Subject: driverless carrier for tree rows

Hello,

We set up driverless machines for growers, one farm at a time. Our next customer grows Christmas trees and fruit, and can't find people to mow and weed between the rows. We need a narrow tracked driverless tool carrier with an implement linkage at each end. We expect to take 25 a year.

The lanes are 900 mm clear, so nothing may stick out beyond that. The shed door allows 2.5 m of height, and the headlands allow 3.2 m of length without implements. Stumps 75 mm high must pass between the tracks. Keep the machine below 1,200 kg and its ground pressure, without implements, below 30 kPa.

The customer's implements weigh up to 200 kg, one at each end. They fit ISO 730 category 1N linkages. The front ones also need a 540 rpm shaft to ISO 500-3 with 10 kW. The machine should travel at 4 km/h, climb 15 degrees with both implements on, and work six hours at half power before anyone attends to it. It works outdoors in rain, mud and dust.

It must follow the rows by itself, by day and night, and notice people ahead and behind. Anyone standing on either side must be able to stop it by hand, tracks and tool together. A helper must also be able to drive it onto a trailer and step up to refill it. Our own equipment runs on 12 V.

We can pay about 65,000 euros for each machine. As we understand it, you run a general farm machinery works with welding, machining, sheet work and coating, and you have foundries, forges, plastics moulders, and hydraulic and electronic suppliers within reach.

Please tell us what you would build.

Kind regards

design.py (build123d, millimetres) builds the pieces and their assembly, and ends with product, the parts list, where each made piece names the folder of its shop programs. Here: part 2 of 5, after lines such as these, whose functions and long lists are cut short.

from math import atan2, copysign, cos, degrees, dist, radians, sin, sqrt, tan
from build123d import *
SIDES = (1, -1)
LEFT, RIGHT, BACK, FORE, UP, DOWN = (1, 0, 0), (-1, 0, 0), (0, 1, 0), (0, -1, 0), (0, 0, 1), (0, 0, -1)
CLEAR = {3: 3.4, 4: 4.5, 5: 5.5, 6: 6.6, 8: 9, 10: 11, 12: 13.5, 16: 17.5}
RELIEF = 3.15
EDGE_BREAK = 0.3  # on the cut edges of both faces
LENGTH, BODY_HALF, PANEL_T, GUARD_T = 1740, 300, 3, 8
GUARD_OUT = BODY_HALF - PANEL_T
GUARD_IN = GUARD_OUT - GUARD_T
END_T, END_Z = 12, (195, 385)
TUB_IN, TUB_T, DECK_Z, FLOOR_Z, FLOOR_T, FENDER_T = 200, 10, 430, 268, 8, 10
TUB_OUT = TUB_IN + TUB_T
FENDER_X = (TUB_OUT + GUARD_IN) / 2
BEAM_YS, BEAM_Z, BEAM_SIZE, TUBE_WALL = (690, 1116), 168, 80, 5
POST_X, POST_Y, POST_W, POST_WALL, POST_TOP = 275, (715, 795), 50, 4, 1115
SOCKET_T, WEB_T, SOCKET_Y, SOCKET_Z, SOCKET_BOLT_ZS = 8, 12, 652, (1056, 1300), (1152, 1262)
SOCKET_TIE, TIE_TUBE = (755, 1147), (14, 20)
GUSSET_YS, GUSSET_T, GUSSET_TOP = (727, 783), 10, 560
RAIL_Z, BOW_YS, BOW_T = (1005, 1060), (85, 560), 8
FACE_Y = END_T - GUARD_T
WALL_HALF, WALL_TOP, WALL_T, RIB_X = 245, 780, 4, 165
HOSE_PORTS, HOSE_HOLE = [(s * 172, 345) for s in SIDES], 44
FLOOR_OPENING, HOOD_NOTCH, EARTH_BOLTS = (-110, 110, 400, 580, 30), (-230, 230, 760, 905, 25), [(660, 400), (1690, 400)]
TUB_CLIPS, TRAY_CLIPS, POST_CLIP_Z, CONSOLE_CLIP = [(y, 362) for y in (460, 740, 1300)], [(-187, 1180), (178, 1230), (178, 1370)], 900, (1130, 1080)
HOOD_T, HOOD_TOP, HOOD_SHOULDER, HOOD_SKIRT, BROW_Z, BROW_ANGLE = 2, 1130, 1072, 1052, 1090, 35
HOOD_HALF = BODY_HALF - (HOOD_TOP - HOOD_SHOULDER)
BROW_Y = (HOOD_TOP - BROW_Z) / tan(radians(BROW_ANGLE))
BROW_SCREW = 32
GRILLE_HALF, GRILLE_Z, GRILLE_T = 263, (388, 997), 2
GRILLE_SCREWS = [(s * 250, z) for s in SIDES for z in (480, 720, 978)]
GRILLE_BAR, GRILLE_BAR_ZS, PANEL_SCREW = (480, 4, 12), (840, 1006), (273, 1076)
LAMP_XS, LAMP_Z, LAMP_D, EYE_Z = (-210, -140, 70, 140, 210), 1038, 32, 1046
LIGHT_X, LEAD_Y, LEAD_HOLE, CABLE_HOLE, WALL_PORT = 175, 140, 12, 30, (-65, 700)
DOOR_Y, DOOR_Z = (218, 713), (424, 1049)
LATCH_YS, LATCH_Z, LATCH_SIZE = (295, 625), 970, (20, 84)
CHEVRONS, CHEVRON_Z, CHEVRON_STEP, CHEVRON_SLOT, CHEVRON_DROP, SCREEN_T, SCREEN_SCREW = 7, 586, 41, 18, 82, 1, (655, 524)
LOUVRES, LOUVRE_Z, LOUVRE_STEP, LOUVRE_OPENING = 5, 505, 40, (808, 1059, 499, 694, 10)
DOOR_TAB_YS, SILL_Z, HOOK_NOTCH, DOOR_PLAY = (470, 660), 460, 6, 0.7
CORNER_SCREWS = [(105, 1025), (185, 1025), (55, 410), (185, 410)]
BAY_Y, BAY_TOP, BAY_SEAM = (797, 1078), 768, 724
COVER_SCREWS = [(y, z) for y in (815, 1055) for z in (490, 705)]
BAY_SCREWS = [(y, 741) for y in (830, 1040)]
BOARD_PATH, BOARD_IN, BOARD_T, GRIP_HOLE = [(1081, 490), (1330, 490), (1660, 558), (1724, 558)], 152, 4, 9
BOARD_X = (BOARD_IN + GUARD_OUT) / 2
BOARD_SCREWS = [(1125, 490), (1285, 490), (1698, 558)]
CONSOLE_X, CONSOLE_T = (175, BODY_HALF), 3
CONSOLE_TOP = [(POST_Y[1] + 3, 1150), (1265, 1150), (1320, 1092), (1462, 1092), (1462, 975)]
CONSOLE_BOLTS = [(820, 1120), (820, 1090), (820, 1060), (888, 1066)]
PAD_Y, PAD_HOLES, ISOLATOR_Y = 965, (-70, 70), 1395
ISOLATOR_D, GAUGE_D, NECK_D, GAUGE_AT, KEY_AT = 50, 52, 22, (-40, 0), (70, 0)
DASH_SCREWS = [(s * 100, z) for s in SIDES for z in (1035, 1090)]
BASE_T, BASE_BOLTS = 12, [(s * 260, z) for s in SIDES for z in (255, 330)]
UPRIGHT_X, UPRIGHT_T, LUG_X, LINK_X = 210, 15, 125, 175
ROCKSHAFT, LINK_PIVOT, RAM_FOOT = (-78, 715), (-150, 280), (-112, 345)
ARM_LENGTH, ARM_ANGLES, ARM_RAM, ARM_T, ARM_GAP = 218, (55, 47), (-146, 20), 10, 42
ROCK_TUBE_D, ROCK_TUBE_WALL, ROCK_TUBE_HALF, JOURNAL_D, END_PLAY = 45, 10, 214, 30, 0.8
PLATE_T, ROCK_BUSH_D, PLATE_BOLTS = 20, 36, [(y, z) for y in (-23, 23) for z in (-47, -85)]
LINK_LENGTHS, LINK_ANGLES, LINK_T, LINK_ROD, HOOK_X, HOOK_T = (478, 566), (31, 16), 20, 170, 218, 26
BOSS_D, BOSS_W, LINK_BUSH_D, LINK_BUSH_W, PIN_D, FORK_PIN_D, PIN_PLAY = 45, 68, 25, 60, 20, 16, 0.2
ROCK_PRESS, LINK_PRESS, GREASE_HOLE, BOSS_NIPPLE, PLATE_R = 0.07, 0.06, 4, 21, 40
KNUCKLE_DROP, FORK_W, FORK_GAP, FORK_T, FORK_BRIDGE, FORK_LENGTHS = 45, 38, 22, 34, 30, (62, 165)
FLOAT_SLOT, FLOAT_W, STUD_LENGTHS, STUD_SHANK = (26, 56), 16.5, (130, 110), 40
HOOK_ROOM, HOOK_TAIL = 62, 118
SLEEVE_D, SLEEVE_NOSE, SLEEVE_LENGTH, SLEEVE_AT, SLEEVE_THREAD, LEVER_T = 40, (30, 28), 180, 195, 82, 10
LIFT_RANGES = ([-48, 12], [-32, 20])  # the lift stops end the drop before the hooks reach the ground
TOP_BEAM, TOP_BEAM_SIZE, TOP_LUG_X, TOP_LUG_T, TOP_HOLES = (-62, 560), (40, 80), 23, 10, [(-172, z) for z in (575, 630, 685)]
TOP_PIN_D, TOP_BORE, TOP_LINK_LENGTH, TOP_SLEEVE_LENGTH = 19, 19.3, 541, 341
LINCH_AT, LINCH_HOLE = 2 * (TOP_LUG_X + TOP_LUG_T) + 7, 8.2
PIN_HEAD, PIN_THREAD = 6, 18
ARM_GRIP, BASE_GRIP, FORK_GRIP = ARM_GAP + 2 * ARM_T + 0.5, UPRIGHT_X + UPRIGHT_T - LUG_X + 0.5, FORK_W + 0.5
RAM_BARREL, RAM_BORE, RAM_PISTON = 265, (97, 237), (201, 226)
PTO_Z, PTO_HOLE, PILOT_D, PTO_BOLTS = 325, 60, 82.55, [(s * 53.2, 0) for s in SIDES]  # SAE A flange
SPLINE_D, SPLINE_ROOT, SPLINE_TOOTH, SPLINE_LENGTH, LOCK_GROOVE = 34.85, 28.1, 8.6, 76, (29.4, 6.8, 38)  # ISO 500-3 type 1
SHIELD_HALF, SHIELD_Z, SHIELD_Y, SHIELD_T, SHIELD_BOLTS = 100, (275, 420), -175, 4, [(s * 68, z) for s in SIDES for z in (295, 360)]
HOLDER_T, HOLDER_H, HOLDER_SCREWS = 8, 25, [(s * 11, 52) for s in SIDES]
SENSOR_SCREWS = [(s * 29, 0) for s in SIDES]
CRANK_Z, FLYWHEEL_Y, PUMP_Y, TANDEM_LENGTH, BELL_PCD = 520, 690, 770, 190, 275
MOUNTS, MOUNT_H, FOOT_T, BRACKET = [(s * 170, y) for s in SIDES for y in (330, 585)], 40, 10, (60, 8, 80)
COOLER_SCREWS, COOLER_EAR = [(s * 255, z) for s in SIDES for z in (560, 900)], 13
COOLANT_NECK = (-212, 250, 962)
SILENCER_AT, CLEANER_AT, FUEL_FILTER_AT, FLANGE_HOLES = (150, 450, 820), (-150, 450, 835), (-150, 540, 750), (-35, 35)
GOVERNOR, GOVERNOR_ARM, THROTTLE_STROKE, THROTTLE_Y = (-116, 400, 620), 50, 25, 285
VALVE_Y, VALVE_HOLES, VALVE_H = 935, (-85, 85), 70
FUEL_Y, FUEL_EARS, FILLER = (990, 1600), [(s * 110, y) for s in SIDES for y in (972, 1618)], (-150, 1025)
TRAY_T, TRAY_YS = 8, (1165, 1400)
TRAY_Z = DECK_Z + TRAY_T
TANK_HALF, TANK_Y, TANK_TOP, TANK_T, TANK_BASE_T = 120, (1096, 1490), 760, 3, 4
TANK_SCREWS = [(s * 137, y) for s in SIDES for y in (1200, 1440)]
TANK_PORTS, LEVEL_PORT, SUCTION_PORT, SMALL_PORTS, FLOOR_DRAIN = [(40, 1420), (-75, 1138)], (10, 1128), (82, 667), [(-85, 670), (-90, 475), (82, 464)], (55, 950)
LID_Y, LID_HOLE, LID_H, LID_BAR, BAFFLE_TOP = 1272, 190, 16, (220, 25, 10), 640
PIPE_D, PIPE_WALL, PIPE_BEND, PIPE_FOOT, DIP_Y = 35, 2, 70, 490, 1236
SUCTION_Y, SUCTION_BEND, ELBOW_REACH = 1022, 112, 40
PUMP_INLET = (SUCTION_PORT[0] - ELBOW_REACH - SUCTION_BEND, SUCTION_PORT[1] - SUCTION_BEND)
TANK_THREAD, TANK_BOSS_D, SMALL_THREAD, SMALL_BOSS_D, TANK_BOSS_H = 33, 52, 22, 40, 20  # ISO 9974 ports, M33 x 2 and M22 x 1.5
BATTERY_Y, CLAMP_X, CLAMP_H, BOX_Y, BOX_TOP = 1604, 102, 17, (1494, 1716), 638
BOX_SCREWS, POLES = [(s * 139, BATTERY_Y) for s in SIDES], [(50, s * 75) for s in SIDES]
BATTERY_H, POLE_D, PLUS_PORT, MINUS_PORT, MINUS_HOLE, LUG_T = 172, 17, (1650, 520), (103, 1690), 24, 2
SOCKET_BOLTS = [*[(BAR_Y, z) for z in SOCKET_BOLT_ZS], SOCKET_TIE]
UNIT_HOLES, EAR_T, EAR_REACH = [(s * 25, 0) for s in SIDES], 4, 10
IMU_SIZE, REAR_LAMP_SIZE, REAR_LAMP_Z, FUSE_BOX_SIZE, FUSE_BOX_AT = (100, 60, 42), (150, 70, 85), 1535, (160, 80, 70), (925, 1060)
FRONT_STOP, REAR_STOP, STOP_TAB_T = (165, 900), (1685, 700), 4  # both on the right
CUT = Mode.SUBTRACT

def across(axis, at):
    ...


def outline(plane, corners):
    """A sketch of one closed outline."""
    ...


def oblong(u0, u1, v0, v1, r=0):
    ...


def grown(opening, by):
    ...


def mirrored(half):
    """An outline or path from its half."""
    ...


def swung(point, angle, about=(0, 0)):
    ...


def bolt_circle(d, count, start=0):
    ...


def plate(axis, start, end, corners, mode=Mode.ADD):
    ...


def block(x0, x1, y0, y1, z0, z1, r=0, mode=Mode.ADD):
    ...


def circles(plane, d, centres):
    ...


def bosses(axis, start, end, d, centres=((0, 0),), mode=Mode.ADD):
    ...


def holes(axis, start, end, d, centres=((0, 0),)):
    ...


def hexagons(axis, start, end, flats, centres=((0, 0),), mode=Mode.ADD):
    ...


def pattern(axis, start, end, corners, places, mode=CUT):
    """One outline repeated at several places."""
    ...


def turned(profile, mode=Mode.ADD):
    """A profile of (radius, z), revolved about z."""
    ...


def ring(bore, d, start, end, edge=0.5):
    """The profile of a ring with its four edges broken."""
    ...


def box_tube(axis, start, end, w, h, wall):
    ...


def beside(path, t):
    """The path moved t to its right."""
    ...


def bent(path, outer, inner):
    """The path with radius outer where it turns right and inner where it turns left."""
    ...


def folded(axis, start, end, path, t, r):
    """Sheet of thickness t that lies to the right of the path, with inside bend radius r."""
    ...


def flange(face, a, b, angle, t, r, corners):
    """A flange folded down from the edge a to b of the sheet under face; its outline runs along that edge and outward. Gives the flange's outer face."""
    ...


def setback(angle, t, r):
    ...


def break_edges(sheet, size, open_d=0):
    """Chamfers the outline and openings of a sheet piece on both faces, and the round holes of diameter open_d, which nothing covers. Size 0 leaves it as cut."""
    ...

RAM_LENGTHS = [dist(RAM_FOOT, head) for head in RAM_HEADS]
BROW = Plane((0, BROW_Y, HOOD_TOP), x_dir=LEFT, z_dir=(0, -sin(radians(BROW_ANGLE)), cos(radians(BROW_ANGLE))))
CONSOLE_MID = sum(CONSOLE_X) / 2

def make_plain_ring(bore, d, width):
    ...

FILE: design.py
def make_board_bearer():
    with BuildPart() as part:
        block(BOARD_IN + 10 - BOARD_X, GUARD_IN - BOARD_X, -20, 20, -10, 0)
        holes("z", -10, 0, 8)
    return part.part


def make_engine_bracket():
    leg, t, length = BRACKET
    with BuildPart() as part:
        plate("y", -length / 2, length / 2, [(0, 0), (leg, 0), (leg, t), (t, t), (t, leg), (0, leg)])
        holes("z", 0, t, CLEAR[10], [(TUB_IN - MOUNTS[0][0], 0)])
    return part.part


def make_front_frame():
    with BuildPart() as part:
        plate("y", 0, GUARD_T, mirrored([(GUARD_OUT - 4, END_Z[1]), (GUARD_OUT - 4, HOOD_SHOULDER), (GUARD_OUT - 16, BROW_Z - 6), (GRILLE_HALF - 20, BROW_Z - 6), (GRILLE_HALF - 20, 1012, 5)]))
        plate("y", 0, GUARD_T, oblong(-235, 235, 420, 975, 15), CUT)
        holes("y", 0, GUARD_T, 6, GRILLE_SCREWS + mirrored([PANEL_SCREW]))
        holes("y", 0, GUARD_T, 6, COOLER_SCREWS)
    return part.part


def make_hood_rail():
    keeper = LATCH_Z + LATCH_SIZE[1] / 2 + DOOR_PLAY
    with BuildPart() as part:
        plate("x", 0, GUARD_T, [(END_T, RAIL_Z[0]), (DOOR_Y[0], RAIL_Z[0]), (DOOR_Y[0] + 20, keeper), (POST_Y[0], keeper), (POST_Y[0], RAIL_Z[1]), (END_T, RAIL_Z[1])])
        holes("x", 0, GUARD_T, 6, CORNER_SCREWS[:2])
    return part.part


def make_hood_bow():
    top = HOOD_TOP - HOOD_T
    with BuildPart() as part:
        folded("y", -20, 20, mirrored([(-GUARD_IN, 1020), (-GUARD_IN, HOOD_SHOULDER), (top - HOOD_SHOULDER - GUARD_IN, top)]), BOW_T, 8)
        holes("z", top - BOW_T, top, 8, [(s * LIGHT_X, 0) for s in SIDES])
    return part.part


def make_post():
    with BuildPart() as part:
        box_tube("z", 0, POST_TOP - DECK_Z, POST_W, POST_Y[1] - POST_Y[0], POST_WALL)
        holes("y", 0, POST_W, 6, [(0, POST_CLIP_Z - DECK_Z)])
    return part.part


def make_post_gusset():
    post = POST_X - POST_W / 2
    with BuildPart() as part:  # from the post to the tub's side
        plate("y", -GUSSET_T / 2, GUSSET_T / 2, [(TUB_IN, DECK_Z), (post, DECK_Z), (post, GUSSET_TOP), (post - 10, GUSSET_TOP), (TUB_IN, DECK_Z + 20)])
    return part.part


def make_socket_spacer():
    return make_plain_ring(*TIE_TUBE, POST_W)


def make_socket_cheek():
    with BuildPart() as part:
        plate("x", 0, SOCKET_T, [(SOCKET_Y, SOCKET_Z[0], 4), (POST_Y[1] - 8, SOCKET_Z[0], 4), (POST_Y[1] - 8, 1155, 20), (730, SOCKET_Z[1], 10), (SOCKET_Y, SOCKET_Z[1], 4)])
        holes("x", 0, SOCKET_T, CLEAR[12], SOCKET_BOLTS)
    return part.part


def make_socket_web():
    with BuildPart() as part:
        plate("y", 0, WEB_T, oblong(-POST_W / 2, POST_W / 2, -160, 65))
        holes("y", 0, WEB_T, 12)
    return part.part


def make_clamp_knob():
    with BuildPart() as part:
        turned([(0, 0), (6, 0), (6, 24), (12, 24), (12, 40), (26, 44), (26, 60, 5), (0, 60)])
        holes("z", 38, 60, 16, bolt_circle(58, 6))
    return part.part


def make_rear_wall(edge=EDGE_BREAK):
    with BuildPart() as part:
        folded("x", -WALL_HALF, WALL_HALF, [(0, END_Z[1]), (0, WALL_TOP), (38, WALL_TOP)], WALL_T, 5)
        holes("y", 0, WALL_T, CABLE_HOLE, [WALL_PORT])  # lead of the rear angle sensor
        break_edges(part, edge)
    return part.part


def make_wall_rib():
    with BuildPart() as part:
        plate("x", -4, 4, [(0, 570), (0, WALL_TOP - 12), (-30, WALL_TOP - 12, 8), (-45, 570, 8)])
    return part.part


def make_console_bracket():
    with BuildPart() as part:
        plate("x", -GUARD_T, 0, [(POST_Y[1], 945), (905, 945, 8), (905, 1142, 8), (POST_Y[1], 1142)])
        holes("x", -GUARD_T, 0, 8, CONSOLE_BOLTS)
    return part.part


def make_armrest_bracket():
    with BuildPart() as part:
        plate("x", -4, 4, [(POST_Y[1], 1010), (1030, 1010, 30), (1065, 1060, 30), (1065, 1144), (POST_Y[1], 1144)])
        plate("x", -4, 4, oblong(830, 1030, 1105, 1132, 10), CUT)
        holes("x", -4, 4, 5, [swung((s * (FUSE_BOX_SIZE[0] / 2 + EAR_REACH), 0), 0, FUSE_BOX_AT) for s in SIDES])
    return part.part


def make_armrest_shelf():
    with BuildPart() as part:
        block(-30, 45, -130, 120, -6, 0, 10)
        holes("z", -6, 0, CLEAR[8], [(25, y) for y in PAD_HOLES])
    return part.part


# Linkages
def make_hitch_base(edge=EDGE_BREAK):
    with BuildPart() as part:
        plate("y", -BASE_T, 0, mirrored([(GUARD_IN - 30, END_Z[0] + 3, 10), (GUARD_IN - 1, END_Z[0] + 42, 10), (GUARD_IN - 1, END_Z[1] - 3, 10)]))
        holes("y", -BASE_T, 0, CLEAR[16], BASE_BOLTS)
        holes("y", -BASE_T, 0, PTO_HOLE, [(0, PTO_Z)])
        holes("y", -BASE_T, 0, HOSE_HOLE, HOSE_PORTS)
        holes("y", -BASE_T, 0, 8, SHIELD_BOLTS)
        break_edges(part, edge)
    return part.part


HITCH_FOOT = [(-BASE_T, 215), (-160, 225, 30), (-200, 285, 35), (-145, 385, 30)]


def make_upright(edge=EDGE_BREAK):
    with BuildPart() as part:
        plate("x", 0, UPRIGHT_T, [*HITCH_FOOT, (-120, 688, 6), (-36, 688, 6), (-36, 500, 60), (-BASE_T, 420)])
        holes("x", 0, UPRIGHT_T, PIN_D, [LINK_PIVOT, RAM_FOOT])
        holes("x", 0, UPRIGHT_T, 10, [swung(b, 0, ROCKSHAFT) for b in PLATE_BOLTS])
        break_edges(part, edge)
    return part.part


def make_hitch_lug():
    with BuildPart() as part:
        plate("x", 0, UPRIGHT_T, [*HITCH_FOOT, (-BASE_T, 372)])
        holes("x", 0, UPRIGHT_T, PIN_D, [LINK_PIVOT, RAM_FOOT])
    return part.part


def make_hitch_beam():
    with BuildPart() as part:
        box_tube("x", -UPRIGHT_X, UPRIGHT_X, *TOP_BEAM_SIZE, TUBE_WALL)
    return part.part


def make_top_lug():
    face = TOP_BEAM[0] - 20
    with BuildPart() as part:
        plate("x", 0, TOP_LUG_T, [(face, 525), (-205, 525, 35), (-205, 722, 33), (-135, 722, 25), (-112, 640, 30), (face, 595)])
        holes("x", 0, TOP_LUG_T, TOP_BORE, TOP_HOLES)  # ISO 730 category 1 upper pin
    return part.part


def make_bearing_plate():
    with BuildPart() as part:
        plate("z", 0, PLATE_T, mirrored([(PLATE_R, -102, 12), (PLATE_R, PLATE_R, PLATE_R - 5)]))
        holes("z", 0, PLATE_T, ROCK_BUSH_D)
        holes("z", 0, PLATE_T, CLEAR[10], PLATE_BOLTS)
        holes("z", 0, PLATE_T, 5, SENSOR_SCREWS)
        holes("y", 0, PLATE_R, 5, [(0, PLATE_T / 2)])  # grease way
        holes("y", PLATE_R - 10, PLATE_R, 6, [(0, PLATE_T / 2)])
    return part.part


def make_rock_bush():
    with BuildPart() as part:
        turned(ring(JOURNAL_D, ROCK_BUSH_D + ROCK_PRESS, 0, PLATE_T))
        holes("y", 0, ROCK_BUSH_D, GREASE_HOLE, [(0, PLATE_T / 2)])
    return part.part


def make_rock_tube():
    with BuildPart() as part:
        bosses("x", -ROCK_TUBE_HALF, ROCK_TUBE_HALF, ROCK_TUBE_D)
        holes("x", -ROCK_TUBE_HALF, ROCK_TUBE_HALF, ROCK_TUBE_D - 2 * ROCK_TUBE_WALL)
    return part.part


def journal_profile():
    spigot, r = ROCK_TUBE_D / 2 - ROCK_TUBE_WALL - 0.15, (JOURNAL_D - PIN_PLAY) / 2
    collar = UPRIGHT_X + UPRIGHT_T - ROCK_TUBE_HALF - END_PLAY
    return [(0, -30), (spigot - 1, -30), (spigot, -29), (spigot, 0), (21, 0), (21, collar), (r, collar), (r, collar + PLATE_T - 1), (r - 1, collar + PLATE_T), (0, collar + PLATE_T)]


def make_journal():
    with BuildPart() as part:
        turned(journal_profile())
    return part.part


def make_lift_arm():
    with BuildPart() as part:
        plate("x", 0, ARM_T, [(36, -35, 33), (-60, -33, 60), (-150, -22, 60), (-ARM_LENGTH - 28, -28, 25), (-ARM_LENGTH - 28, 24, 25), (-115, 72, 30), (36, 33, 33)])
        holes("x", 0, ARM_T, ROCK_TUBE_D + 0.2)
        holes("x", 0, ARM_T, PIN_D, [(-ARM_LENGTH, 0), ARM_RAM])
    return part.part


def lift_stop(k):
    """Stands inside the upright; its top lies along the outer arm's lower edge when the lift is down."""
    angle = -ARM_ANGLES[k] - LIFT_RANGES[k][0]
    with BuildPart() as part:
        plate("x", 0, UPRIGHT_T, [*[swung((u, -33 - (u + 60) / 48), angle, ROCKSHAFT) for u in (-54, -27)], (-108, 625), (-126, 625)])
    return part.part


def make_front_lift_stop():
    return lift_stop(0)


def make_rear_lift_stop():
    return lift_stop(1)


def lower_link(length, edge):
    nose = [(HOOK_ROOM + 20 - length, -28, 8), (HOOK_ROOM - length, -16, 8)]  # leaves room for the implement round the ball
    with BuildPart() as part:
        plate("x", -LINK_T / 2, LINK_T / 2, [(40, -41, 37), *nose, *[(u, -v, r) for u, v, r in nose[::-1]], (40, 41, 37)])
        holes("x", -LINK_T, LINK_T, BOSS_D + 0.2)
        holes("x", -LINK_T, LINK_T, FORK_PIN_D, [(-LINK_ROD, 0)])
        break_edges(part, edge)
    return part.part


def make_front_link(edge=EDGE_BREAK):
    return lower_link(LINK_LENGTHS[0], edge)


def make_rear_link(edge=EDGE_BREAK):
    return lower_link(LINK_LENGTHS[1], edge)


def make_link_boss():
    with BuildPart() as part:
        turned(ring(LINK_BUSH_D, BOSS_D, -BOSS_W / 2, BOSS_W / 2, 1))
        holes("x", -BOSS_D, 0, 6, [(0, BOSS_NIPPLE)])
    return part.part


def make_link_bush():
    with BuildPart() as part:
        turned(ring(PIN_D, LINK_BUSH_D + LINK_PRESS, -LINK_BUSH_W / 2, LINK_BUSH_W / 2))
        holes("x", -LINK_BUSH_D, 0, GREASE_HOLE, [(0, BOSS_NIPPLE)])
    return part.part


def make_hook_spacer():
    half = [(HOOK_ROOM + 5, 11, 6), (HOOK_ROOM + 22, 21, 6), (HOOK_TAIL - 5, 21, 6)]
    with BuildPart() as part:
        plate("x", -LINK_T / 2, LINK_T / 2, half + [(u, -v, r) for u, v, r in half[::-1]])
    return part.part


def make_hook():
    """Weld-on quick hook for a category 1 ball, with its spring catch and pull ring."""
    with BuildPart() as part:
        plate("x", -HOOK_T / 2, HOOK_T / 2, [(HOOK_TAIL, -28, 5), (50, -58, 25), (-35, -48, 35), (-58, 10, 30), (-22, 62, 9), (-4, 50, 5), (-19, 12), (19, -12), (40, 28, 4), (62, 46, 10), (80, 28, 10), (HOOK_TAIL, 28, 5)])
        holes("x", -HOOK_T, HOOK_T, 44.2)
        plate("x", -HOOK_T, HOOK_T, oblong(30, 52, -22, -10, 5), CUT)  # window of the catch
        plate("x", -6, 6, [(16, 17), (30, 4), (48, 34), (36, 38)])
        bosses("x", -3, 3, 22, [(64, 50)])
        holes("x", -3, 3, 12, [(64, 52)])
    return part.part


def make_hitch_ball():
    with BuildPart() as part:  # ISO 730 category 1 lower ball
        Sphere(22)
        block(-17.5, 17.5, -22, 22, -22, 22, mode=Mode.INTERSECT)
        holes("x", -22, 22, 22.4)
    return part.part


def make_ball_end():
    with BuildPart() as part:  # ISO 730 category 1 upper ball
        bosses("x", -13, 13, 56)
        bosses("x", -22, 22, 28)
        bosses("z", 20, 140, 20)
        holes("x", -22, 22, TOP_BORE)
    return part.part


def make_knuckle():
    with BuildPart() as part:
        plate("x", 1 - ARM_GAP / 2, ARM_GAP / 2 - 1, mirrored([(10, -KNUCKLE_DROP - 18, 2), (10, -22, 10), (19, -10, 10), (19, 19, 18)]))
        holes("x", -ARM_GAP, ARM_GAP, PIN_D)
        holes("y", -10, 10, FORK_PIN_D, [(0, -KNUCKLE_DROP)])
    return part.part


def fork(length):
    plate("y", -FORK_T / 2, FORK_T / 2, mirrored([(FORK_GAP / 2, length - FORK_BRIDGE, 9), (FORK_GAP / 2, -18), (FORK_W / 2, -18, 4), (FORK_W / 2, length - 18, 20), (15, length)]))
    holes("x", -FORK_W, FORK_W, FORK_PIN_D)
    holes("z", length - FORK_BRIDGE - 9, length, 20)


def make_upper_fork():
    with BuildPart() as part:
        fork(FORK_LENGTHS[0])
    return part.part


def make_lower_fork():
    """With its pin in the round hole the link is rigid; in the slot it floats, and the implement follows the ground across the row."""
    with BuildPart() as part:
        fork(FORK_LENGTHS[1])
        with BuildSketch(across("x", 0)) as slot:
            SlotCenterPoint((0, sum(FLOAT_SLOT) / 2), (0, FLOAT_SLOT[1]), FLOAT_W)
        extrude(slot.sketch, FORK_W, both=True, mode=CUT)
    return part.part


def turnbuckle(length):
    with BuildPart() as part:  # M20, right-hand below and left-hand above: 5 mm a turn
        nose, taper = SLEEVE_NOSE
        turned([(0, 0), (nose / 2, 0), (SLEEVE_D / 2, taper), (SLEEVE_D / 2, length - taper), (nose / 2, length), (0, length)])
        holes("z", 0, length, 17.5)
        holes("z", 0, SLEEVE_THREAD, 20)
        holes("z", length - SLEEVE_THREAD, length, 20)
        holes("y", -20, 20, 9, [(0, length / 2)])
    return part.part


def make_sleeve():
    return turnbuckle(SLEEVE_LENGTH)


def make_top_sleeve():
    return turnbuckle(TOP_SLEEVE_LENGTH)


def make_holder_tab():
    with BuildPart() as part:  # under the rear hitch beam
        block(-20, 20, 38, TOP_BEAM[0] - TOP_HOLES[0][0] + 10, 0, HOLDER_T, 5)
        holes("z", 0, HOLDER_T, CLEAR[6], HOLDER_SCREWS)
    return part.part


def make_link_holder():
    r = SLEEVE_D / 2
    with BuildPart() as part:  # grips the top link while it is not in use
        block(-r - 11, r + 11, -r - 2, 64, -HOLDER_H, 0, 6)
        holes("z", -HOLDER_H, 0, SLEEVE_D - 0.6)
        plate("z", -HOLDER_H, 0, mirrored([(r - 4, 0), (r - 4, -14), (r + 1, -r - 2)]), CUT)
        holes("z", -12, 0, 6, HOLDER_SCREWS)
    return part.part


def make_lock_lever():
    with BuildPart() as part:
        plate("z", -LEVER_T, 0, mirrored([(20, -20, 18), (20, 14, 10), (8, 28, 10), (7, 62, 6)]))
        holes("z", -LEVER_T, 0, 20)
    return part.part


def pin_profile(d, grip):
    """The head lies under z = 0; an M12 lock nut is drawn up against the shoulder."""
    r, head, end = (d - PIN_PLAY) / 2, d / 2 + 3.5, grip + PIN_THREAD
    return [(0, -PIN_HEAD), (head, -PIN_HEAD), (head, 0), (r, 0), (r, grip - 0.5), (r - 0.5, grip), (4.7, grip), (4.7, grip + RELIEF), (6, grip + RELIEF), (6, end - 1.5), (4.5, end), (0, end)]


def shoulder_pin(d, grip):
    with BuildPart() as part:
        turned(pin_profile(d, grip))
    return part.part


def make_arm_pin():
    return shoulder_pin(PIN_D, ARM_GRIP)


def make_base_pin():
    return shoulder_pin(PIN_D, BASE_GRIP)


def make_fork_pin():
    return shoulder_pin(FORK_PIN_D, FORK_GRIP)


def top_pin_profile():
    r, end = TOP_PIN_D / 2, LINCH_AT + 16
    return [(0, -10), (13.5, -10), (13.5, 0), (r, 0), (r, end - 5), (r - 2, end), (0, end)]


def make_top_pin():
    with BuildPart() as part:  # ISO 730 category 1
        turned(top_pin_profile())
        holes("y", -TOP_PIN_D, TOP_PIN_D, LINCH_HOLE, [(0, LINCH_AT)])
    return part.part


def make_linchpin():
    with BuildPart() as part:
        block(-7, 7, 7, 13.5, -6, 6)
        holes("z", -6, 6, TOP_PIN_D)
        bosses("y", -18, 10, 8)
        block(-7, 7, 13, 22, -6, 0)
        block(-4, 4, -12.5, -9.1, -1.2, 4, mode=CUT)
        add(make_linchpin_ring(), mode=CUT)
    return part.part


def make_linchpin_ring():
    with BuildPart() as part:
        with Locations((0, 3, 0)):
            Torus(14, 1.2)
    return part.part


def make_lift_barrel():
    with BuildPart() as part:
        bosses("x", -BOSS_W / 2, BOSS_W / 2, 38)
        turned([(0, 0), (16, 0), (16, 22), (25, 30), (25, RAM_BARREL - 2), (23, RAM_BARREL), (0, RAM_BARREL)])
        block(-48, -20, -15, 15, 70, 125, 3)  # load-holding valve
        holes("z", *RAM_BORE, 40)
        holes("z", RAM_BORE[1], RAM_BARREL, 22.1)
        holes("x", -BOSS_W, BOSS_W, PIN_D)
    return part.part


def make_lift_ram():
    eye = RAM_LENGTHS[0]
    with BuildPart() as part:
        bosses("z", *RAM_PISTON, 39.9)
        bosses("z", RAM_PISTON[1], eye, 22)
        bosses("x", 1 - ARM_GAP / 2, ARM_GAP / 2 - 1, 36, [(0, eye)])
        holes("x", -ARM_GAP, ARM_GAP, PIN_D, [(0, eye)])
    return part.part


def make_angle_sensor():
    with BuildPart() as part:
        block(-36, 36, -12, 12, 0, 5, 10)
        bosses("z", 0, 18, 40)
        holes("z", 0, 1.5, 37)
        holes("z", 0, 4.5, 16)
        holes("z", 0, 5, CLEAR[5], SENSOR_SCREWS)
    return part.part


def make_sensor_magnet():
    with BuildPart() as part:  # magnetised across its diameter
        bosses("z", 0, 3, 10)
    return part.part


def make_pto_motor():
    with BuildPart() as part:
        plate("y", 0, 14, mirrored([(25, -48, 20), (68, -12, 10), (68, 12, 10), (25, 48, 20)]))
        bosses("y", -8, 0, PILOT_D)
        plate("y", 14, 150, oblong(-40, 40, -42, 42, 18))
        hexagons("y", 150, 162, 22, [(s * 20, 0) for s in SIDES])
        holes("y", -8, 20, 35.1)
        holes("y", 20, 90, 50)
        holes("y", 0, 14, CLEAR[10], PTO_BOLTS)
    return part.part


def make_pto_shaft():
    tip, (root, radius, from_tip) = -134, LOCK_GROOVE
    end, r = tip + SPLINE_LENGTH, SPLINE_D / 2
    with BuildPart() as part:  # ISO 500 type 1: six splines, and a groove for the yoke's lock
        bosses("y", tip, end, SPLINE_ROOT)
        for k in range(3):
            plate("y", tip, end, [swung(c, 60 * k) for c in oblong(-SPLINE_D, SPLINE_D, -SPLINE_TOOTH / 2, SPLINE_TOOTH / 2)])
        revolve(outline(Plane.XY, [(0, tip), (r - 3, tip), (r, tip + 5), (r, end), (0, end)]), Axis.Y, mode=Mode.INTERSECT)
        revolve(circles(Plane.XY, 2 * radius, [(root / 2 + radius, tip + from_tip)]), Axis.Y, mode=CUT)
        bosses("y", end, 21, 35)
        bosses("y", 20.1, 89.9, 49.9)
    return part.part


def make_pto_shield():
    low, high = SHIELD_Z
    with BuildPart() as part:  # master shield, which overlaps the drive shaft's guard
        folded("y", SHIELD_Y, -BASE_T, mirrored([(-SHIELD_HALF, low), (-SHIELD_HALF, high)]), SHIELD_T, 5)
        plate("x", -SHIELD_HALF, SHIELD_HALF, [(SHIELD_Y, high), (SHIELD_Y, low, 30), (-BASE_T, low), (-BASE_T, high)], Mode.INTERSECT)
        holes("z", high - SHIELD_T, high, 16, [(60, SHIELD_Y + 16)])  # for the guard's chain
    return part.part


def make_shield_plate():
    half = SHIELD_HALF - SHIELD_T
    with BuildPart() as part:
        plate("y", -SHIELD_T, 0, mirrored([(half, SHIELD_Z[0]), (half, SHIELD_Z[1] - SHIELD_T, 6)]))
        holes("y", -SHIELD_T, 0, PTO_HOLE + 14, [(0, PTO_Z)])
        holes("y", -SHIELD_T, 0, CLEAR[8], SHIELD_BOLTS)
    return part.part


def make_pto_cap():
    r = PTO_HOLE / 2
    with BuildPart() as part:  # covers the stub while no implement is coupled
        turned([(0, 118), (r - 4, 118, 6), (r - 1, 3), (r + 5, 3), (r + 5, 0), (r, 0), *[c for z in (-3, -7) for c in ((r, z), (r + 0.6, z), (r, z - 2))],
                (r - 1, -11), (r - 3, -11), (r - 3, 3), (r - 6, 116, 4), (0, 116)])
    return part.part


# Engine and hydraulics
def make_engine_mount():
    with BuildPart() as part:
        turned([(0, -25), (5, -25), (5, 0), (25, 0), (25, 4), (22, MOUNT_H / 2), (25, MOUNT_H - 4), (25, MOUNT_H), (5, MOUNT_H), (5, MOUNT_H - 12), (0, MOUNT_H - 12)])
    return part.part


def make_engine():
    foot, crank, fan = DECK_Z + MOUNT_H, [(0, CRANK_Z)], (0, 725)
    with BuildPart() as part:
        plate("y", 230, 630, mirrored([(70, 345, 15), (95, 440), (110, 450), (110, 760), (90, 770), (90, 850)]))  # sump, block and head
        plate("y", 250, 600, mirrored([(65, 850), (58, 908, 18)]))  # rocker cover
        bosses("z", 908, 925, 42, [(0, 300)])
        bosses("y", 630, FLYWHEEL_Y, 300, crank)  # flywheel housing
        holes("y", 650, FLYWHEEL_Y, 250, crank)
        bosses("y", 650, FLYWHEEL_Y - 5, 236, crank)
        holes("y", FLYWHEEL_Y - 22, FLYWHEEL_Y, 10, [swung(c, 0, crank[0]) for c in bolt_circle(BELL_PCD, 4, 45)])
        holes("y", FLYWHEEL_Y - 25, FLYWHEEL_Y, 8, [swung(c, 0, crank[0]) for c in bolt_circle(150, 3, 90)])
        for y in sorted({y for _, y in MOUNTS}):
            block(-192, 192, y - 25, y + 25, foot, foot + FOOT_T, 12)
        holes("z", foot, foot + FOOT_T, CLEAR[10], MOUNTS)
        bosses("y", 200, 230, 120, crank)  # pulleys, belt, alternator and fan
        bosses("y", 150, 230, 90, [fan])
        plate("y", 206, 218, [(-55, 490, 20), (50, 480, 20), (215, 700, 20), (-40, 790, 20)])
        bosses("y", 200, 295, 115, [(160, 690)])
        for k in range(7):
            plate("y", 152, 172, [swung(c, k * 360 / 7, fan) for c in [(35, -12), (165, -38, 12), (165, 38, 12), (35, 12)]])
        bosses("y", 400, 545, 80, [(140, 545)])  # starter
        block(85, 185, 310, 540, 785, SILENCER_AT[2], 15)  # manifolds
        block(-185, -85, 330, 520, 795, CLEANER_AT[2], 15)
        bosses("y", 400, 500, 90, [(150, 745)])  # turbocharger
        for x, y, z in (SILENCER_AT, CLEANER_AT):
            holes("z", z - 18, z, 8, [(x, y + v) for v in FLANGE_HOLES])
        x, y, z = FUEL_FILTER_AT
        block(x - 25, -100, y - 18, y + 18, z, z + 22, 8)
        holes("z", z, z + 16, 16, [(x, y)])
        holes("x", -110, -90, 10.1, [GOVERNOR[1:]])
        holes("x", -100, -90, 16, [GOVERNOR[1:]])
        holes("x", -110, -95, 6, [(THROTTLE_Y, GOVERNOR[2] + GOVERNOR_ARM + s * 28) for s in SIDES])
    return part.part


def make_governor_lever():
    with BuildPart() as part:
        plate("x", -4, 0, oblong(-9, 9, -10, GOVERNOR_ARM + 18, 8))
        plate("x", -4, 0, oblong(-3.1, 3.1, GOVERNOR_ARM - 5, GOVERNOR_ARM + 12, 3), CUT)
        bosses("x", 0, 17, 10)
        bosses("x", 16.1, 25.9, 15.8)
    return part.part


def make_throttle_case():
    with BuildPart() as part:
        plate("x", -4, 0, oblong(-15, 15, -36, 36, 6))
        plate("y", -45, 60, oblong(-38, -2, -18, 18, 8))
        holes("y", 0, 60, 10.1, [(-20, 0)])
        holes("y", 0, 10 + THROTTLE_STROKE, 16, [(-20, 0)])
        holes("x", -4, 0, CLEAR[6], [(0, s * 28) for s in SIDES])
    return part.part


def make_throttle_rod():
    pin = GOVERNOR[1] - THROTTLE_Y
    with BuildPart() as part:
        bosses("y", 0, pin + 8, 10, [(-20, 0)])
        bosses("y", 0, 10, 15.9, [(-20, 0)])
        bosses("x", -20, -3, 6, [(pin, 0)])
    return part.part


def manifold_flange():
    block(-22, 22, -48, 48, 0, 8, 15)
    holes("z", 0, 8, CLEAR[8], [(0, y) for y in FLANGE_HOLES])
    bosses("z", 0, 60, 38)


def make_silencer():
    with BuildPart() as part:
        manifold_flange()
        plate("y", -150, 150, oblong(14, 124, 30, 150, 50))
        block(-19, 50, -19, 19, 50, 90, 10)
        with BuildLine() as tailpipe:
            FilletPolyline((85, -82, 60), (85, -82, -335), (152, -82, -335), radius=35)
        sweep(circles(across("z", 60), 36, [(85, -82)]), tailpipe.line)
        holes("x", 125, 152, 32, [(-82, -335)])
    return part.part


def make_air_cleaner():
    with BuildPart() as part:
        manifold_flange()
        block(-50, 19, -19, 19, 50, 90, 10)
        bosses("y", -130, 110, 110, [(-70, 85)])
        bosses("y", 90, 130, 116, [(-70, 85)])
    return part.part


def spin_on(d, height, thread, length=14):
    with BuildPart() as part:
        turned([(0, -length), (thread / 2, -length), (thread / 2, 0), (d / 2, 0), (d / 2, height, 8), (0, height)])
    return part.part


def make_cooler():
    with BuildPart() as part:
        plate("y", 4, 90, oblong(-232, 232, 465, 985, 12))
        pattern("y", 4, 10, oblong(-215, 215, -6, 6), [(0, 515 + 20 * k) for k in range(22)])
        bosses("y", 90, 165, 366, [(0, 725)])  # fan cowl
        holes("y", 92, 165, 360, [(0, 725)])
        x, y, z = COOLANT_NECK  # the filler is reached through the right door
        bosses("y", 90, y + 16, 32, [(x, z)])
        filler = Plane((x, y, z), x_dir=BACK, z_dir=(-1, 0, 1))
        extrude(circles(filler, 28, [(0, 0)]), 32)
        extrude(circles(filler.offset(32), 48, [(0, 0)]), 14)
        pattern("y", 0, COOLER_EAR, oblong(-26, 26, -20, 20, 6), [(x - 3 * x / abs(x), z) for x, z in COOLER_SCREWS], Mode.ADD)  # ears with rubber bushes
        holes("y", 0, COOLER_EAR, CLEAR[6], COOLER_SCREWS)
    return part.part

def make_coupling():
    with BuildPart() as part:
        turned([(10, 0), (88, 0), (88, 10), (45, 10), (40, 30), (25, 30), (25, 70), (10, 70)])
        holes("z", 0, 10, CLEAR[8], bolt_circle(150, 3, -90))
    return part.part


def make_bell_housing():
    depth = PUMP_Y - FLYWHEEL_Y
    with BuildPart() as part:  # SAE A pump pad
        turned([(115, 0), (150, 0), (150, 12), (122, 12), (85, depth), (41.3, depth), (41.3, depth - 16), (84, depth - 16)])
        holes("z", 0, 12, CLEAR[10], bolt_circle(BELL_PCD, 4, 45))
        holes("z", depth - 16, depth, 10, PTO_BOLTS)
    return part.part


def pump_flange():
    plate("y", 0, 14, mirrored([(25, -48, 20), (68, -12, 10), (68, 12, 10), (25, 48, 20)]))
    bosses("y", -6, 0, PILOT_D)
    holes("y", 0, 14, CLEAR[10], PTO_BOLTS)


def make_tandem_pump():
    with BuildPart() as part:
        pump_flange()
        bosses("y", -45, 0, 19.9)
        plate("y", 14, TANDEM_LENGTH, oblong(-40, 40, -68, 68, 14))
        for y in (55, 135):
            block(-30, 30, y - 25, y + 25, 68, 105, 5)  # swash-plate control with two solenoids
            bosses("x", -75, 75, 34, [(y, 87)])
        plate("y", TANDEM_LENGTH - 14, TANDEM_LENGTH, oblong(-48, 48, -68, 68, 14))  # SAE A through drive
        holes("y", TANDEM_LENGTH - 7, TANDEM_LENGTH, PILOT_D + 0.05)
        holes("y", TANDEM_LENGTH - 34, TANDEM_LENGTH, 16)
        holes("y", TANDEM_LENGTH - 20, TANDEM_LENGTH, 10, [(z, x) for x, z in PTO_BOLTS])
    return part.part


def make_gear_pump():
    with BuildPart() as part:
        plate("y", 0, 14, oblong(-46, 46, -66, 66, 30))
        bosses("y", -6, 0, PILOT_D)
        bosses("y", -32, 0, 15.9)
        plate("y", 14, 100, oblong(-40, 40, -42, 42, 16))
        x, y, z = PUMP_INLET[0], SUCTION_Y - PUMP_Y - TANDEM_LENGTH, PUMP_INLET[1] - CRANK_Z
        plate("y", y - 18, y + 18, oblong(x - 18, -30, -18, 18, 8))  # inlet elbow
        bosses("z", 0, z, TANK_THREAD - 2, [(x, y)])
        holes("y", 0, 14, CLEAR[10], [(z, x) for x, z in PTO_BOLTS])
    return part.part


def valve_group(sections):
    with BuildPart() as part:
        block(-45, 35, -100, 100, 0, VALVE_H, 3)
        for y in sections:
            block(-25, 15, y - 18, y + 18, VALVE_H, VALVE_H + 25, 3)
            bosses("z", VALVE_H, VALVE_H + 110, 34, [(-5, y)])
        holes("z", 0, VALVE_H, CLEAR[8], [(0, y) for y in VALVE_HOLES])
        if len(sections) == 1:
            holes("z", VALVE_H - 16, VALVE_H, 20, [(-5, 25)])
    return part.part


def make_fuel_tank():
    with BuildPart() as part:
        block(-185, 135, *FUEL_Y, 0, 155, 25)
        block(-181, 131, FUEL_Y[0] + 4, FUEL_Y[1] - 4, 4, 151, 21, CUT)
        bosses("z", 152, BAY_TOP - FLOOR_Z + 22, 44, [FILLER])
        holes("z", 150, BAY_TOP - FLOOR_Z + 22, 36, [FILLER])
        pattern("z", 0, 8, oblong(-18, 18, -24, 24, 5), [(x, y + (8 if y < FUEL_Y[0] else -8)) for x, y in FUEL_EARS], Mode.ADD)
        holes("z", 0, 8, CLEAR[8], FUEL_EARS)
    return part.part


def make_fuel_cap():
    with BuildPart() as part:
        turned([(22, -15), (30, -15), (30, 8, 4), (0, 8), (0, 0), (22, 0)])
    return part.part


def make_tray():
    with BuildPart() as part:
        plate("z", 0, TRAY_T, mirrored([(150, TANK_Y[0] - 8), (150, 1148, 4), (FENDER_X + 18, 1148, 8), (FENDER_X + 18, 1258, 8), (155, 1258, 8), (155, 1312, 8), (FENDER_X + 18, 1312, 8),
                                        (FENDER_X + 18, 1425, 8), (TUB_OUT, 1440), (TUB_OUT, 1670, 8), (155, 1670, 4), (155, 1720, 8)]))
        block(-90, 90, TANK_Y[0] + 50, TANK_Y[1] - 50, 0, TRAY_T, 30, CUT)
        holes("z", 0, TRAY_T, CLEAR[8], [(s * FENDER_X, y) for s in SIDES for y in TRAY_YS])
        holes("z", 0, TRAY_T, 8, TANK_SCREWS + BOX_SCREWS + [(s * CLAMP_X, BATTERY_Y) for s in SIDES])
        holes("z", 0, TRAY_T, MINUS_HOLE, [MINUS_PORT])
        holes("z", 0, TRAY_T, 6, TRAY_CLIPS)
    return part.part


TANK_PATH = [(TANK_Y[0], TRAY_Z + TANK_BASE_T), (TANK_Y[0], TANK_TOP), (TANK_Y[1], TANK_TOP), (TANK_Y[1], TRAY_Z + TANK_BASE_T)]
DIP_PATH = [(SUCTION_PORT[0], y, z) for y, z in ((DIP_Y, PIPE_FOOT), (DIP_Y, SUCTION_PORT[1]), (TANK_Y[0], SUCTION_PORT[1]))]


def make_tank_base():
    with BuildPart() as part:
        block(-149, 149, TANK_Y[0] - 6, TANK_Y[1] + 3, 0, TANK_BASE_T, 6)
        holes("z", 0, TANK_BASE_T, CLEAR[8], TANK_SCREWS)
    return part.part


def make_tank_shell():
    with BuildPart() as part:
        folded("x", TANK_T - TANK_HALF, TANK_HALF - TANK_T, TANK_PATH, TANK_T, 4)
        holes("z", TANK_TOP - TANK_T, TANK_TOP, PIPE_D + 0.2, TANK_PORTS)
        holes("z", TANK_TOP - TANK_T, TANK_TOP, SMALL_THREAD + 3, [LEVEL_PORT])
        holes("z", TANK_TOP - TANK_T, TANK_TOP, LID_HOLE, [(0, LID_Y)])
        holes("y", TANK_Y[0], TANK_Y[0] + TANK_T, PIPE_D + 0.2, [SUCTION_PORT])
        holes("y", TANK_Y[0], TANK_Y[0] + TANK_T, SMALL_THREAD + 3, SMALL_PORTS)
    return part.part


def make_tank_side():
    with BuildPart() as part:
        plate("x", 0, TANK_T, bent(TANK_PATH, 7, 7))
    return part.part


def make_tank_baffle():
    """Parts the return from the suction; its cut corners let the tank drain."""
    half, floor = TANK_HALF - TANK_T, TANK_PATH[0][1]
    with BuildPart() as part:
        plate("y", 0, TANK_T, mirrored([(half - 25, floor), (half, floor + 25), (half, BAFFLE_TOP)]))
    return part.part


def make_return_pipe():
    return make_plain_ring(PIPE_D - 2 * PIPE_WALL, PIPE_D, TANK_TOP - PIPE_FOOT)


def make_suction_pipe():
    with BuildPart() as part:
        bent_tube(DIP_PATH, PIPE_D, PIPE_WALL, PIPE_BEND)
    return part.part


def make_lid_bar():
    length, w, t = LID_BAR
    with BuildPart() as part:
        block(-length / 2, length / 2, -w / 2, w / 2, -t, 0)
        holes("z", -t, 0, 10)
    return part.part


def make_tank_lid():
    r, bore = LID_HOLE / 2, CLEAR[10] / 2
    with BuildPart() as part:
        turned([(r - 2, 0), (r + 11, 0), (r + 11, 5), (r, 5), (20, LID_H), (bore, LID_H), (bore, LID_H - 3), (20, LID_H - 3), (r - 2, 2)])
    return part.part


def make_breather():
    with BuildPart() as part:
        add(spin_on(60, 41, TANK_THREAD, 18))
        bosses("z", -150, 0, 5)  # dipstick
    return part.part


def make_level_switch():
    with BuildPart() as part:
        add(spin_on(30, 35, SMALL_THREAD, 18))
        hexagons("z", 0, 9, 32)
        bosses("z", -130, 0, 16)
    return part.part


def make_suction_elbow():
    corner, bore = TANK_Y[0] - TANK_BOSS_H - SUCTION_Y, TANK_THREAD - 6
    with BuildPart() as part:
        bosses("z", -18, corner, TANK_THREAD)
        hexagons("z", 0, 9, 41)
        plate("y", -18, 18, oblong(-18, 18, corner - 18, corner + 18, 6))
        bosses("x", -ELBOW_REACH, 0, TANK_THREAD - 2, [(0, corner)])
        holes("z", -18, corner + 14, bore)
        holes("x", -ELBOW_REACH, 0, bore - 1, [(0, corner)])
    return part.part


def make_drain_cap():
    with BuildPart() as part:
        hexagons("z", 0, 16, 30)
        holes("z", 0, 12, SMALL_THREAD)
    return part.part


def make_tank_boss():
    with BuildPart() as part:
        turned(ring(TANK_THREAD, TANK_BOSS_D, 0, TANK_BOSS_H))
    return part.part


def make_small_boss():
    with BuildPart() as part:
        turned(ring(SMALL_THREAD, SMALL_BOSS_D, 0, TANK_BOSS_H))
    return part.part


def make_hose_adaptor(d, flats):
    with BuildPart() as part:
        bosses("z", -18, 9, d)
        hexagons("z", 0, 9, flats)
        bosses("z", 9, 32, d - 2)
        holes("z", -18, 32, d - 6)
    return part.part


def make_battery():
    with BuildPart() as part:  # EN 50342 size L1, with B13 ledges
        block(-80, 80, -103.5, 103.5, 0, BATTERY_H, 6)
        block(-87.5, 87.5, -95, 95, 0, 10.5)
        pattern("z", 0, 17, oblong(-87.5, 87.5, -3, 3), [(0, s * 13.2) for s in SIDES], Mode.ADD)
        bosses("z", BATTERY_H, BATTERY_H + 16, POLE_D, POLES)
    return part.part


def make_battery_clamp():
    with BuildPart() as part:
        plate("y", -10, 10, [(-14, 0), (12, 0), (12, CLAMP_H, 2), (-21, CLAMP_H, 2), (-21, 10.5), (-14, 10.5)])
        holes("z", 0, CLAMP_H, CLEAR[8])
    return part.part


def make_pole_clamp(reach):
    with BuildPart() as part:
        block(-reach, 15, -15, 15, 1, 16, 12)
        holes("z", 0, 16, POLE_D)
        block(0, 15, -1, 1, 0, 16, mode=CUT)
    return part.part


# Hood and covers
def make_hood(edge=EDGE_BREAK):
    r, tail, relief = 3, HOOD_HALF - 6, 5
    side, brow, rear = HOOD_HALF - setback(45, HOOD_T, r), BROW_Y + setback(BROW_ANGLE, HOOD_T, r), POST_Y[1] - r
    end, drop = SOCKET_Y - 2, HOOD_TOP - BROW_Z
    slope = (HOOD_TOP - HOOD_SHOULDER) * sqrt(2) - 2 * setback(45, HOOD_T, r)
    skirt = HOOD_SHOULDER - HOOD_SKIRT - setback(45, HOOD_T, r)
    top = across("z", HOOD_TOP)
    with BuildPart() as part:
        plate("z", HOOD_TOP - HOOD_T, HOOD_TOP, mirrored([(side - relief, brow), (side - relief, brow + relief), (side, brow + relief), (side, end), (tail, end), (tail, rear)]))
        half, middle = (end - brow - relief) / 2, (end + brow + relief) / 2
        for s in SIDES:  # shoulders, mitred to the brow, and their skirts
            a, b = [(s * side, end), (s * side, brow + relief)][::s]
            shoulder = flange(top, a, b, 45, HOOD_T, r, [(s * u, v) for u, v in [(-half, 0), (half, 0), (half, 2), (half + relief + 3, 2), (middle - 1, drop * sqrt(2)), (middle - 1, slope), (-half, slope)]])
            a, b = [(-s * half, slope), (s * (middle - 1), slope)][::s]
            flange(shoulder, a, b, 45, HOOD_T, r, oblong((1 - end) / 2, (end - 1) / 2, 0, skirt))
        reach = drop / sin(radians(BROW_ANGLE)) - setback(BROW_ANGLE, HOOD_T, r)
        flange(top, (side - relief, brow), (relief - side, brow), BROW_ANGLE, HOOD_T, r, mirrored([(side - relief, 0), (side - relief, 2), (side + 1, 2), (HOOD_HALF + drop - 2, reach)]))
        flange(top, (-tail, rear), (tail, rear), 90, HOOD_T, r, oblong(-tail, tail, 0, HOOD_TOP - BAY_TOP - 8))
        holes("z", HOOD_TOP - HOOD_T, HOOD_TOP, CLEAR[8], [(s * LIGHT_X, y) for s in SIDES for y in BOW_YS])
        holes("z", HOOD_TOP - HOOD_T, HOOD_TOP, LEAD_HOLE, [(s * LIGHT_X, LEAD_Y) for s in SIDES])  # work light leads
        extrude(circles(BROW, CLEAR[5], [(x, -BROW_SCREW) for x in LAMP_XS]), -HOOD_T, mode=CUT)
        holes("y", POST_Y[1], POST_Y[1] + HOOD_T, CLEAR[6], DASH_SCREWS)
        break_edges(part, edge)
    return part.part


def stop_holes(start, end, centre):
    """For a stop box's two screws and its lead."""
    holes("x", start, end, CLEAR[6], [(centre[0], centre[1] + v) for v, _ in UNIT_HOLES])
    holes("x", start, end, NECK_D, [centre])


def corner_panel(side, edge):
    front = FACE_Y - PANEL_T
    with BuildPart() as part:
        folded("z", 370, HOOD_SKIRT - 1, [(BODY_HALF, DOOR_Y[0] - 3), (BODY_HALF, front), (GRILLE_HALF + 2, front)], PANEL_T, 3)
        plate("y", front, FACE_Y, [(GRILLE_HALF + 2, 1000), (GUARD_OUT - 4, 1000), (GUARD_OUT - 4, HOOD_SHOULDER + 2), (GUARD_OUT - 16, BROW_Z - 4), (GRILLE_HALF + 2, BROW_Z - 4)])
        plate("x", 0, BODY_HALF, [(0, 360), (0, END_Z[1] + 2), (40, END_Z[1] + 2), (165, 372), (DOOR_Y[0], 392), (DOOR_Y[0], 360)], CUT)
        holes("x", GUARD_OUT, BODY_HALF, CLEAR[6], CORNER_SCREWS)
        holes("y", front, FACE_Y, CLEAR[6], [PANEL_SCREW])
        if side < 0:
            stop_holes(GUARD_OUT, BODY_HALF, FRONT_STOP)
            mirror(about=Plane.YZ, mode=Mode.REPLACE)
        break_edges(part, edge)
    return part.part


def make_left_corner_panel(edge=EDGE_BREAK):
    return corner_panel(1, edge)


def make_right_corner_panel(edge=EDGE_BREAK):
    return corner_panel(-1, edge)


def grille_slot(w, h, edge):
    """What one slot takes out of the grille, its broken rims included."""
    with BuildPart() as part:
        for axis, half, mode in (("z", w / 2, Mode.ADD), ("x", h / 2, Mode.INTERSECT)):
            wall = [(half + edge, 0), (half, -edge), (half, edge - GRILLE_T), (half + edge, -GRILLE_T)] if edge else [(half, 0), (half, -GRILLE_T)]
            plate(axis, -w, w, [c if axis == "z" else c[::-1] for c in mirrored(wall)], mode)
    return part.part


def make_grille(edge=EDGE_BREAK):
    fine, coarse = grille_slot(148, 5, edge), grille_slot(220, 22, edge)
    with BuildPart() as part:
        plate("y", -GRILLE_T, 0, oblong(-GRILLE_HALF, GRILLE_HALF, *GRILLE_Z, 4))
        break_edges(part, edge)
        rows = [z for z in range(730, 975, 12) if not 820 < z < 860]
        with Locations(*[(x, 0, z) for x in (-154, 0, 154) for z in rows]):
            add(fine, mode=CUT)
        with Locations(*[(s * 118, 0, z) for s in SIDES for z in range(445, 710, 42)]):
            add(coarse, mode=CUT)
        holes("y", -GRILLE_T, 0, CLEAR[6], GRILLE_SCREWS)
    return part.part


def make_grille_bar():
    with BuildPart() as part:
        Box(*GRILLE_BAR)
    return part.part


def make_lamp_strip(edge=EDGE_BREAK):
    front, rise = FACE_Y - PANEL_T, tan(radians(BROW_ANGLE))
    under = BROW_Z - HOOD_T / cos(radians(BROW_ANGLE))
    with BuildPart() as part:
        folded("x", -GRILLE_HALF, GRILLE_HALF, [(front, GRILLE_Z[1] + 2), (front, under + front * rise), (42, under + 42 * rise)], PANEL_T, 3)
        for s in SIDES:  # the flange clears the hood's shoulders
            extrude(outline(BROW, [(s * GRILLE_HALF, -58), (s * (GRILLE_HALF - 30), -10), (s * GRILLE_HALF, -10)]), -8, mode=CUT)
        holes("y", front, FACE_Y, LAMP_D + 0.5, [(x, LAMP_Z) for x in LAMP_XS] + [(0, EYE_Z)])
        extrude(circles(BROW, CLEAR[5], [(x, -BROW_SCREW) for x in LAMP_XS]), -HOOD_T - PANEL_T, mode=CUT)
        break_edges(part, edge)
    return part.part


def panel_unit(front, d, depth):
    """A round unit with a threaded neck for a ring nut; front is its profile before the panel."""
    with BuildPart() as part:
        turned([(0, -depth), (d / 2, -depth), (d / 2, 0), *front])
    return part.part


def make_ring_nut(d):
    with BuildPart() as part:
        hexagons("z", 0, 5, d + 6)
        holes("z", 0, 5, d)
    return part.part


def make_lamp_lens():
    with BuildPart() as part:
        turned([(0, 0), (18, 0), (18, 5), (9, 9, 15), (0, 9)])
    return part.part


def make_side_door(edge=EDGE_BREAK):
    with BuildPart() as part:
        plate("x", 0, PANEL_T, [(DOOR_Y[0], SILL_Z + 2, 3), (305, SILL_Z + 2, 10), (345, 514, 14), (395, 514, 14), (395, 452, 14), (355, DOOR_Z[0], 3),
                                (DOOR_Y[1], DOOR_Z[0], 3), (DOOR_Y[1], DOOR_Z[1], 3), (DOOR_Y[0], DOOR_Z[1], 3)])
        for k in range(CHEVRONS):
            z, peak = CHEVRON_Z + k * CHEVRON_STEP, 325 + 14 * k
            line = [(250, z), (peak, z), (peak + 135, z - CHEVRON_DROP), (688, z - CHEVRON_DROP)]
            plate("x", 0, PANEL_T, [(*c, 5) for c in beside(line, CHEVRON_SLOT / 2) + beside(line, -CHEVRON_SLOT / 2)[::-1]], CUT)
        w, h = LATCH_SIZE
        pattern("x", 0, PANEL_T, oblong(-w / 2, w / 2, -h / 2, h / 2, 3), [(y, LATCH_Z) for y in LATCH_YS])
        holes("x", 0, PANEL_T, CLEAR[5], [SCREEN_SCREW])
        break_edges(part, edge)
    return part.part


def make_door_screen():
    top, bottom = CHEVRON_Z + CHEVRONS * CHEVRON_STEP - 20, CHEVRON_Z - CHEVRON_DROP - 22
    with BuildPart() as part:
        plate("x", 0, SCREEN_T, [(238, CHEVRON_Z - 22), (318, CHEVRON_Z - 22), (453, bottom), (700, bottom), (700, top), (238, top)])
        holes("x", 0, SCREEN_T, CLEAR[5], [SCREEN_SCREW])
    return part.part


def make_door_hook():
    with BuildPart() as part:  # sits over the front guard's edge
        plate("y", -4, 4, [(0, 0), (0, 22), (-20, 22, 4), (-20, -12, 3), (-GUARD_T - 2, -12), (-GUARD_T - DOOR_PLAY, 0)])
    return part.part


def make_door_latch():
    w, h = LATCH_SIZE
    with BuildPart() as part:
        block(-w / 2 - 3, w / 2 + 3, -h / 2 - 5, h / 2 + 5, 0, 4, 8)
        block(-6, 6, -h / 2 + 4, 12, 4, 6, 3)
        block(-w / 2, w / 2, -h / 2, h / 2, -PANEL_T - GUARD_T, 0, 3)
        plate("y", 8 - h / 2, 8, mirrored([(w / 2, -PANEL_T - 4), (w / 2 + 0.6, -PANEL_T)]))  # barbs on its thin side walls
        block(1.5 - w / 2, w / 2 - 1.5, 3 - h / 2, 14, -PANEL_T - GUARD_T, 0, 1.5, CUT)
        bosses("z", -PANEL_T - GUARD_T - 8, 0, 8, [(0, 30)])
    return part.part


def make_latch_tongue():
    with BuildPart() as part:
        block(-9, 9, -10, 36, -6, 0, 4)
        holes("z", -6, 0, 8)
    return part.part


def make_work_light():
    with BuildPart() as part:
        bosses("z", -HOOD_T - BOW_T - 2, 12, 8)
        block(-24, 24, -14, 14, 12, 28, 3)
        plate("y", -24, 8, oblong(-46, 46, 26, 124, 14))
        pattern("y", 8, 28, oblong(-2, 2, 36, 114), [(x, 0) for x in range(-36, 37, 12)], Mode.ADD)
        plate("y", -24, -21, oblong(-39, 39, 33, 117, 10), CUT)
    return part.part


def make_light_lens():
    with BuildPart() as part:
        plate("y", -23, -21, oblong(-39, 39, 33, 117, 10))
        bosses("y", -26, -23, 19, [(x, z) for x in (-24, 0, 24) for z in (49, 75, 101)])
    return part.part


def make_louvred_cover():
    with BuildPart() as part:
        plate("x", 0, PANEL_T, oblong(*BAY_Y, 482, BAY_SEAM - 1, 3))
        for k in range(LOUVRES):
            z = LOUVRE_Z + k * LOUVRE_STEP
            plate("x", 0, PANEL_T, oblong(815, 1050 - 39 * k, z, z + CHEVRON_SLOT, 5), CUT)
        holes("x", 0, PANEL_T, CLEAR[6], COVER_SCREWS)
    return part.part


def make_louvre_screen():
    with BuildPart() as part:
        plate("x", 0, SCREEN_T, oblong(*grown(LOUVRE_OPENING, -1)))
    return part.part


def make_pump_hood(edge=EDGE_BREAK):
    r, top = 3, across("z", BAY_TOP)
    side, rear, front = GUARD_OUT - r, BAY_Y[1] - PANEL_T - r, BAY_Y[0] + 2
    with BuildPart() as part:
        plate("z", BAY_TOP - PANEL_T, BAY_TOP, mirrored([(side, front), (side, rear - 4), (GUARD_IN - 2, rear - 4), (GUARD_IN - 2, rear)]))
        for s in SIDES:
            a, b = [(s * side, rear - 4), (s * side, front)][::s]
            flange(top, a, b, 90, PANEL_T, r, oblong(-dist(a, b) / 2, dist(a, b) / 2, 0, BAY_TOP - BAY_SEAM - PANEL_T - r - 1))
        wall = BAY_TOP - BOARD_PATH[0][1] - PANEL_T - r
        flange(top, (2 - GUARD_IN, rear), (GUARD_IN - 2, rear), 90, PANEL_T, r, mirrored([(GUARD_IN - 2, 0), (GUARD_IN - 2, wall), (TANK_HALF + 4, wall), (TANK_HALF + 4, 40, 10)]))
        holes("x", -BODY_HALF, BODY_HALF, CLEAR[6], BAY_SCREWS)
        holes("z", BAY_TOP - PANEL_T, BAY_TOP, 48, [FILLER])
        plate("z", BAY_TOP - PANEL_T, BAY_TOP, oblong(*HOOD_NOTCH), CUT)  # open to the front: the hood comes off past the harness
        break_edges(part, edge)
    return part.part


def make_battery_cover():
    with BuildPart() as part:
        folded("y", *BOX_Y, mirrored([(-150, TRAY_Z + 2), (-TANK_HALF - 2, TRAY_Z + 2), (-TANK_HALF - 2, BOX_TOP)]), 2, 3)
        holes("z", TRAY_Z, TRAY_Z + 2, CLEAR[8], BOX_SCREWS)
        holes("x", TANK_HALF, TANK_HALF + 2, CABLE_HOLE, [PLUS_PORT])  # plus lead
    return part.part


def make_footboard(edge=EDGE_BREAK):
    with BuildPart() as part:
        folded("x", BOARD_IN - BOARD_X, GUARD_OUT - BOARD_X, BOARD_PATH, BOARD_T, 5)
        holes("z", 0, BAY_TOP, CLEAR[8], [(0, y) for y, _ in BOARD_SCREWS])
        (y0, z0), (y1, z1) = BOARD_PATH[1:3]
        holes("z", 0, BAY_TOP, GRIP_HOLE, [(x, y) for x in (-48, -24, 24, 48) for y in range(1105, y0 - 20, 40)])
        ramp = Plane((0, y0, z0), x_dir=LEFT, z_dir=(0, z0 - z1, y1 - y0))
        extrude(circles(ramp, GRIP_HOLE, [(x, v) for x in (-48, -24, 24, 48) for v in range(45, 310, 40)]), -BOARD_T, mode=CUT)
        break_edges(part, edge, GRIP_HOLE)
    return part.part


def make_console_top():
    with BuildPart() as part:
        folded("x", *CONSOLE_X, CONSOLE_TOP, CONSOLE_T, 4)
        holes("z", 1100, 1150, CLEAR[8], [(CONSOLE_MID + 20, PAD_Y + 25 + y) for y in PAD_HOLES])
        block(CONSOLE_X[0] - 15, CONSOLE_X[0] + 42, POST_Y[1] - 15, 835, 1100, 1150, 12, CUT)  # cables from the cabinet
        holes("z", 1050, 1100, ISOLATOR_D + 0.5, [(CONSOLE_MID + 15, ISOLATOR_Y)])
    return part.part
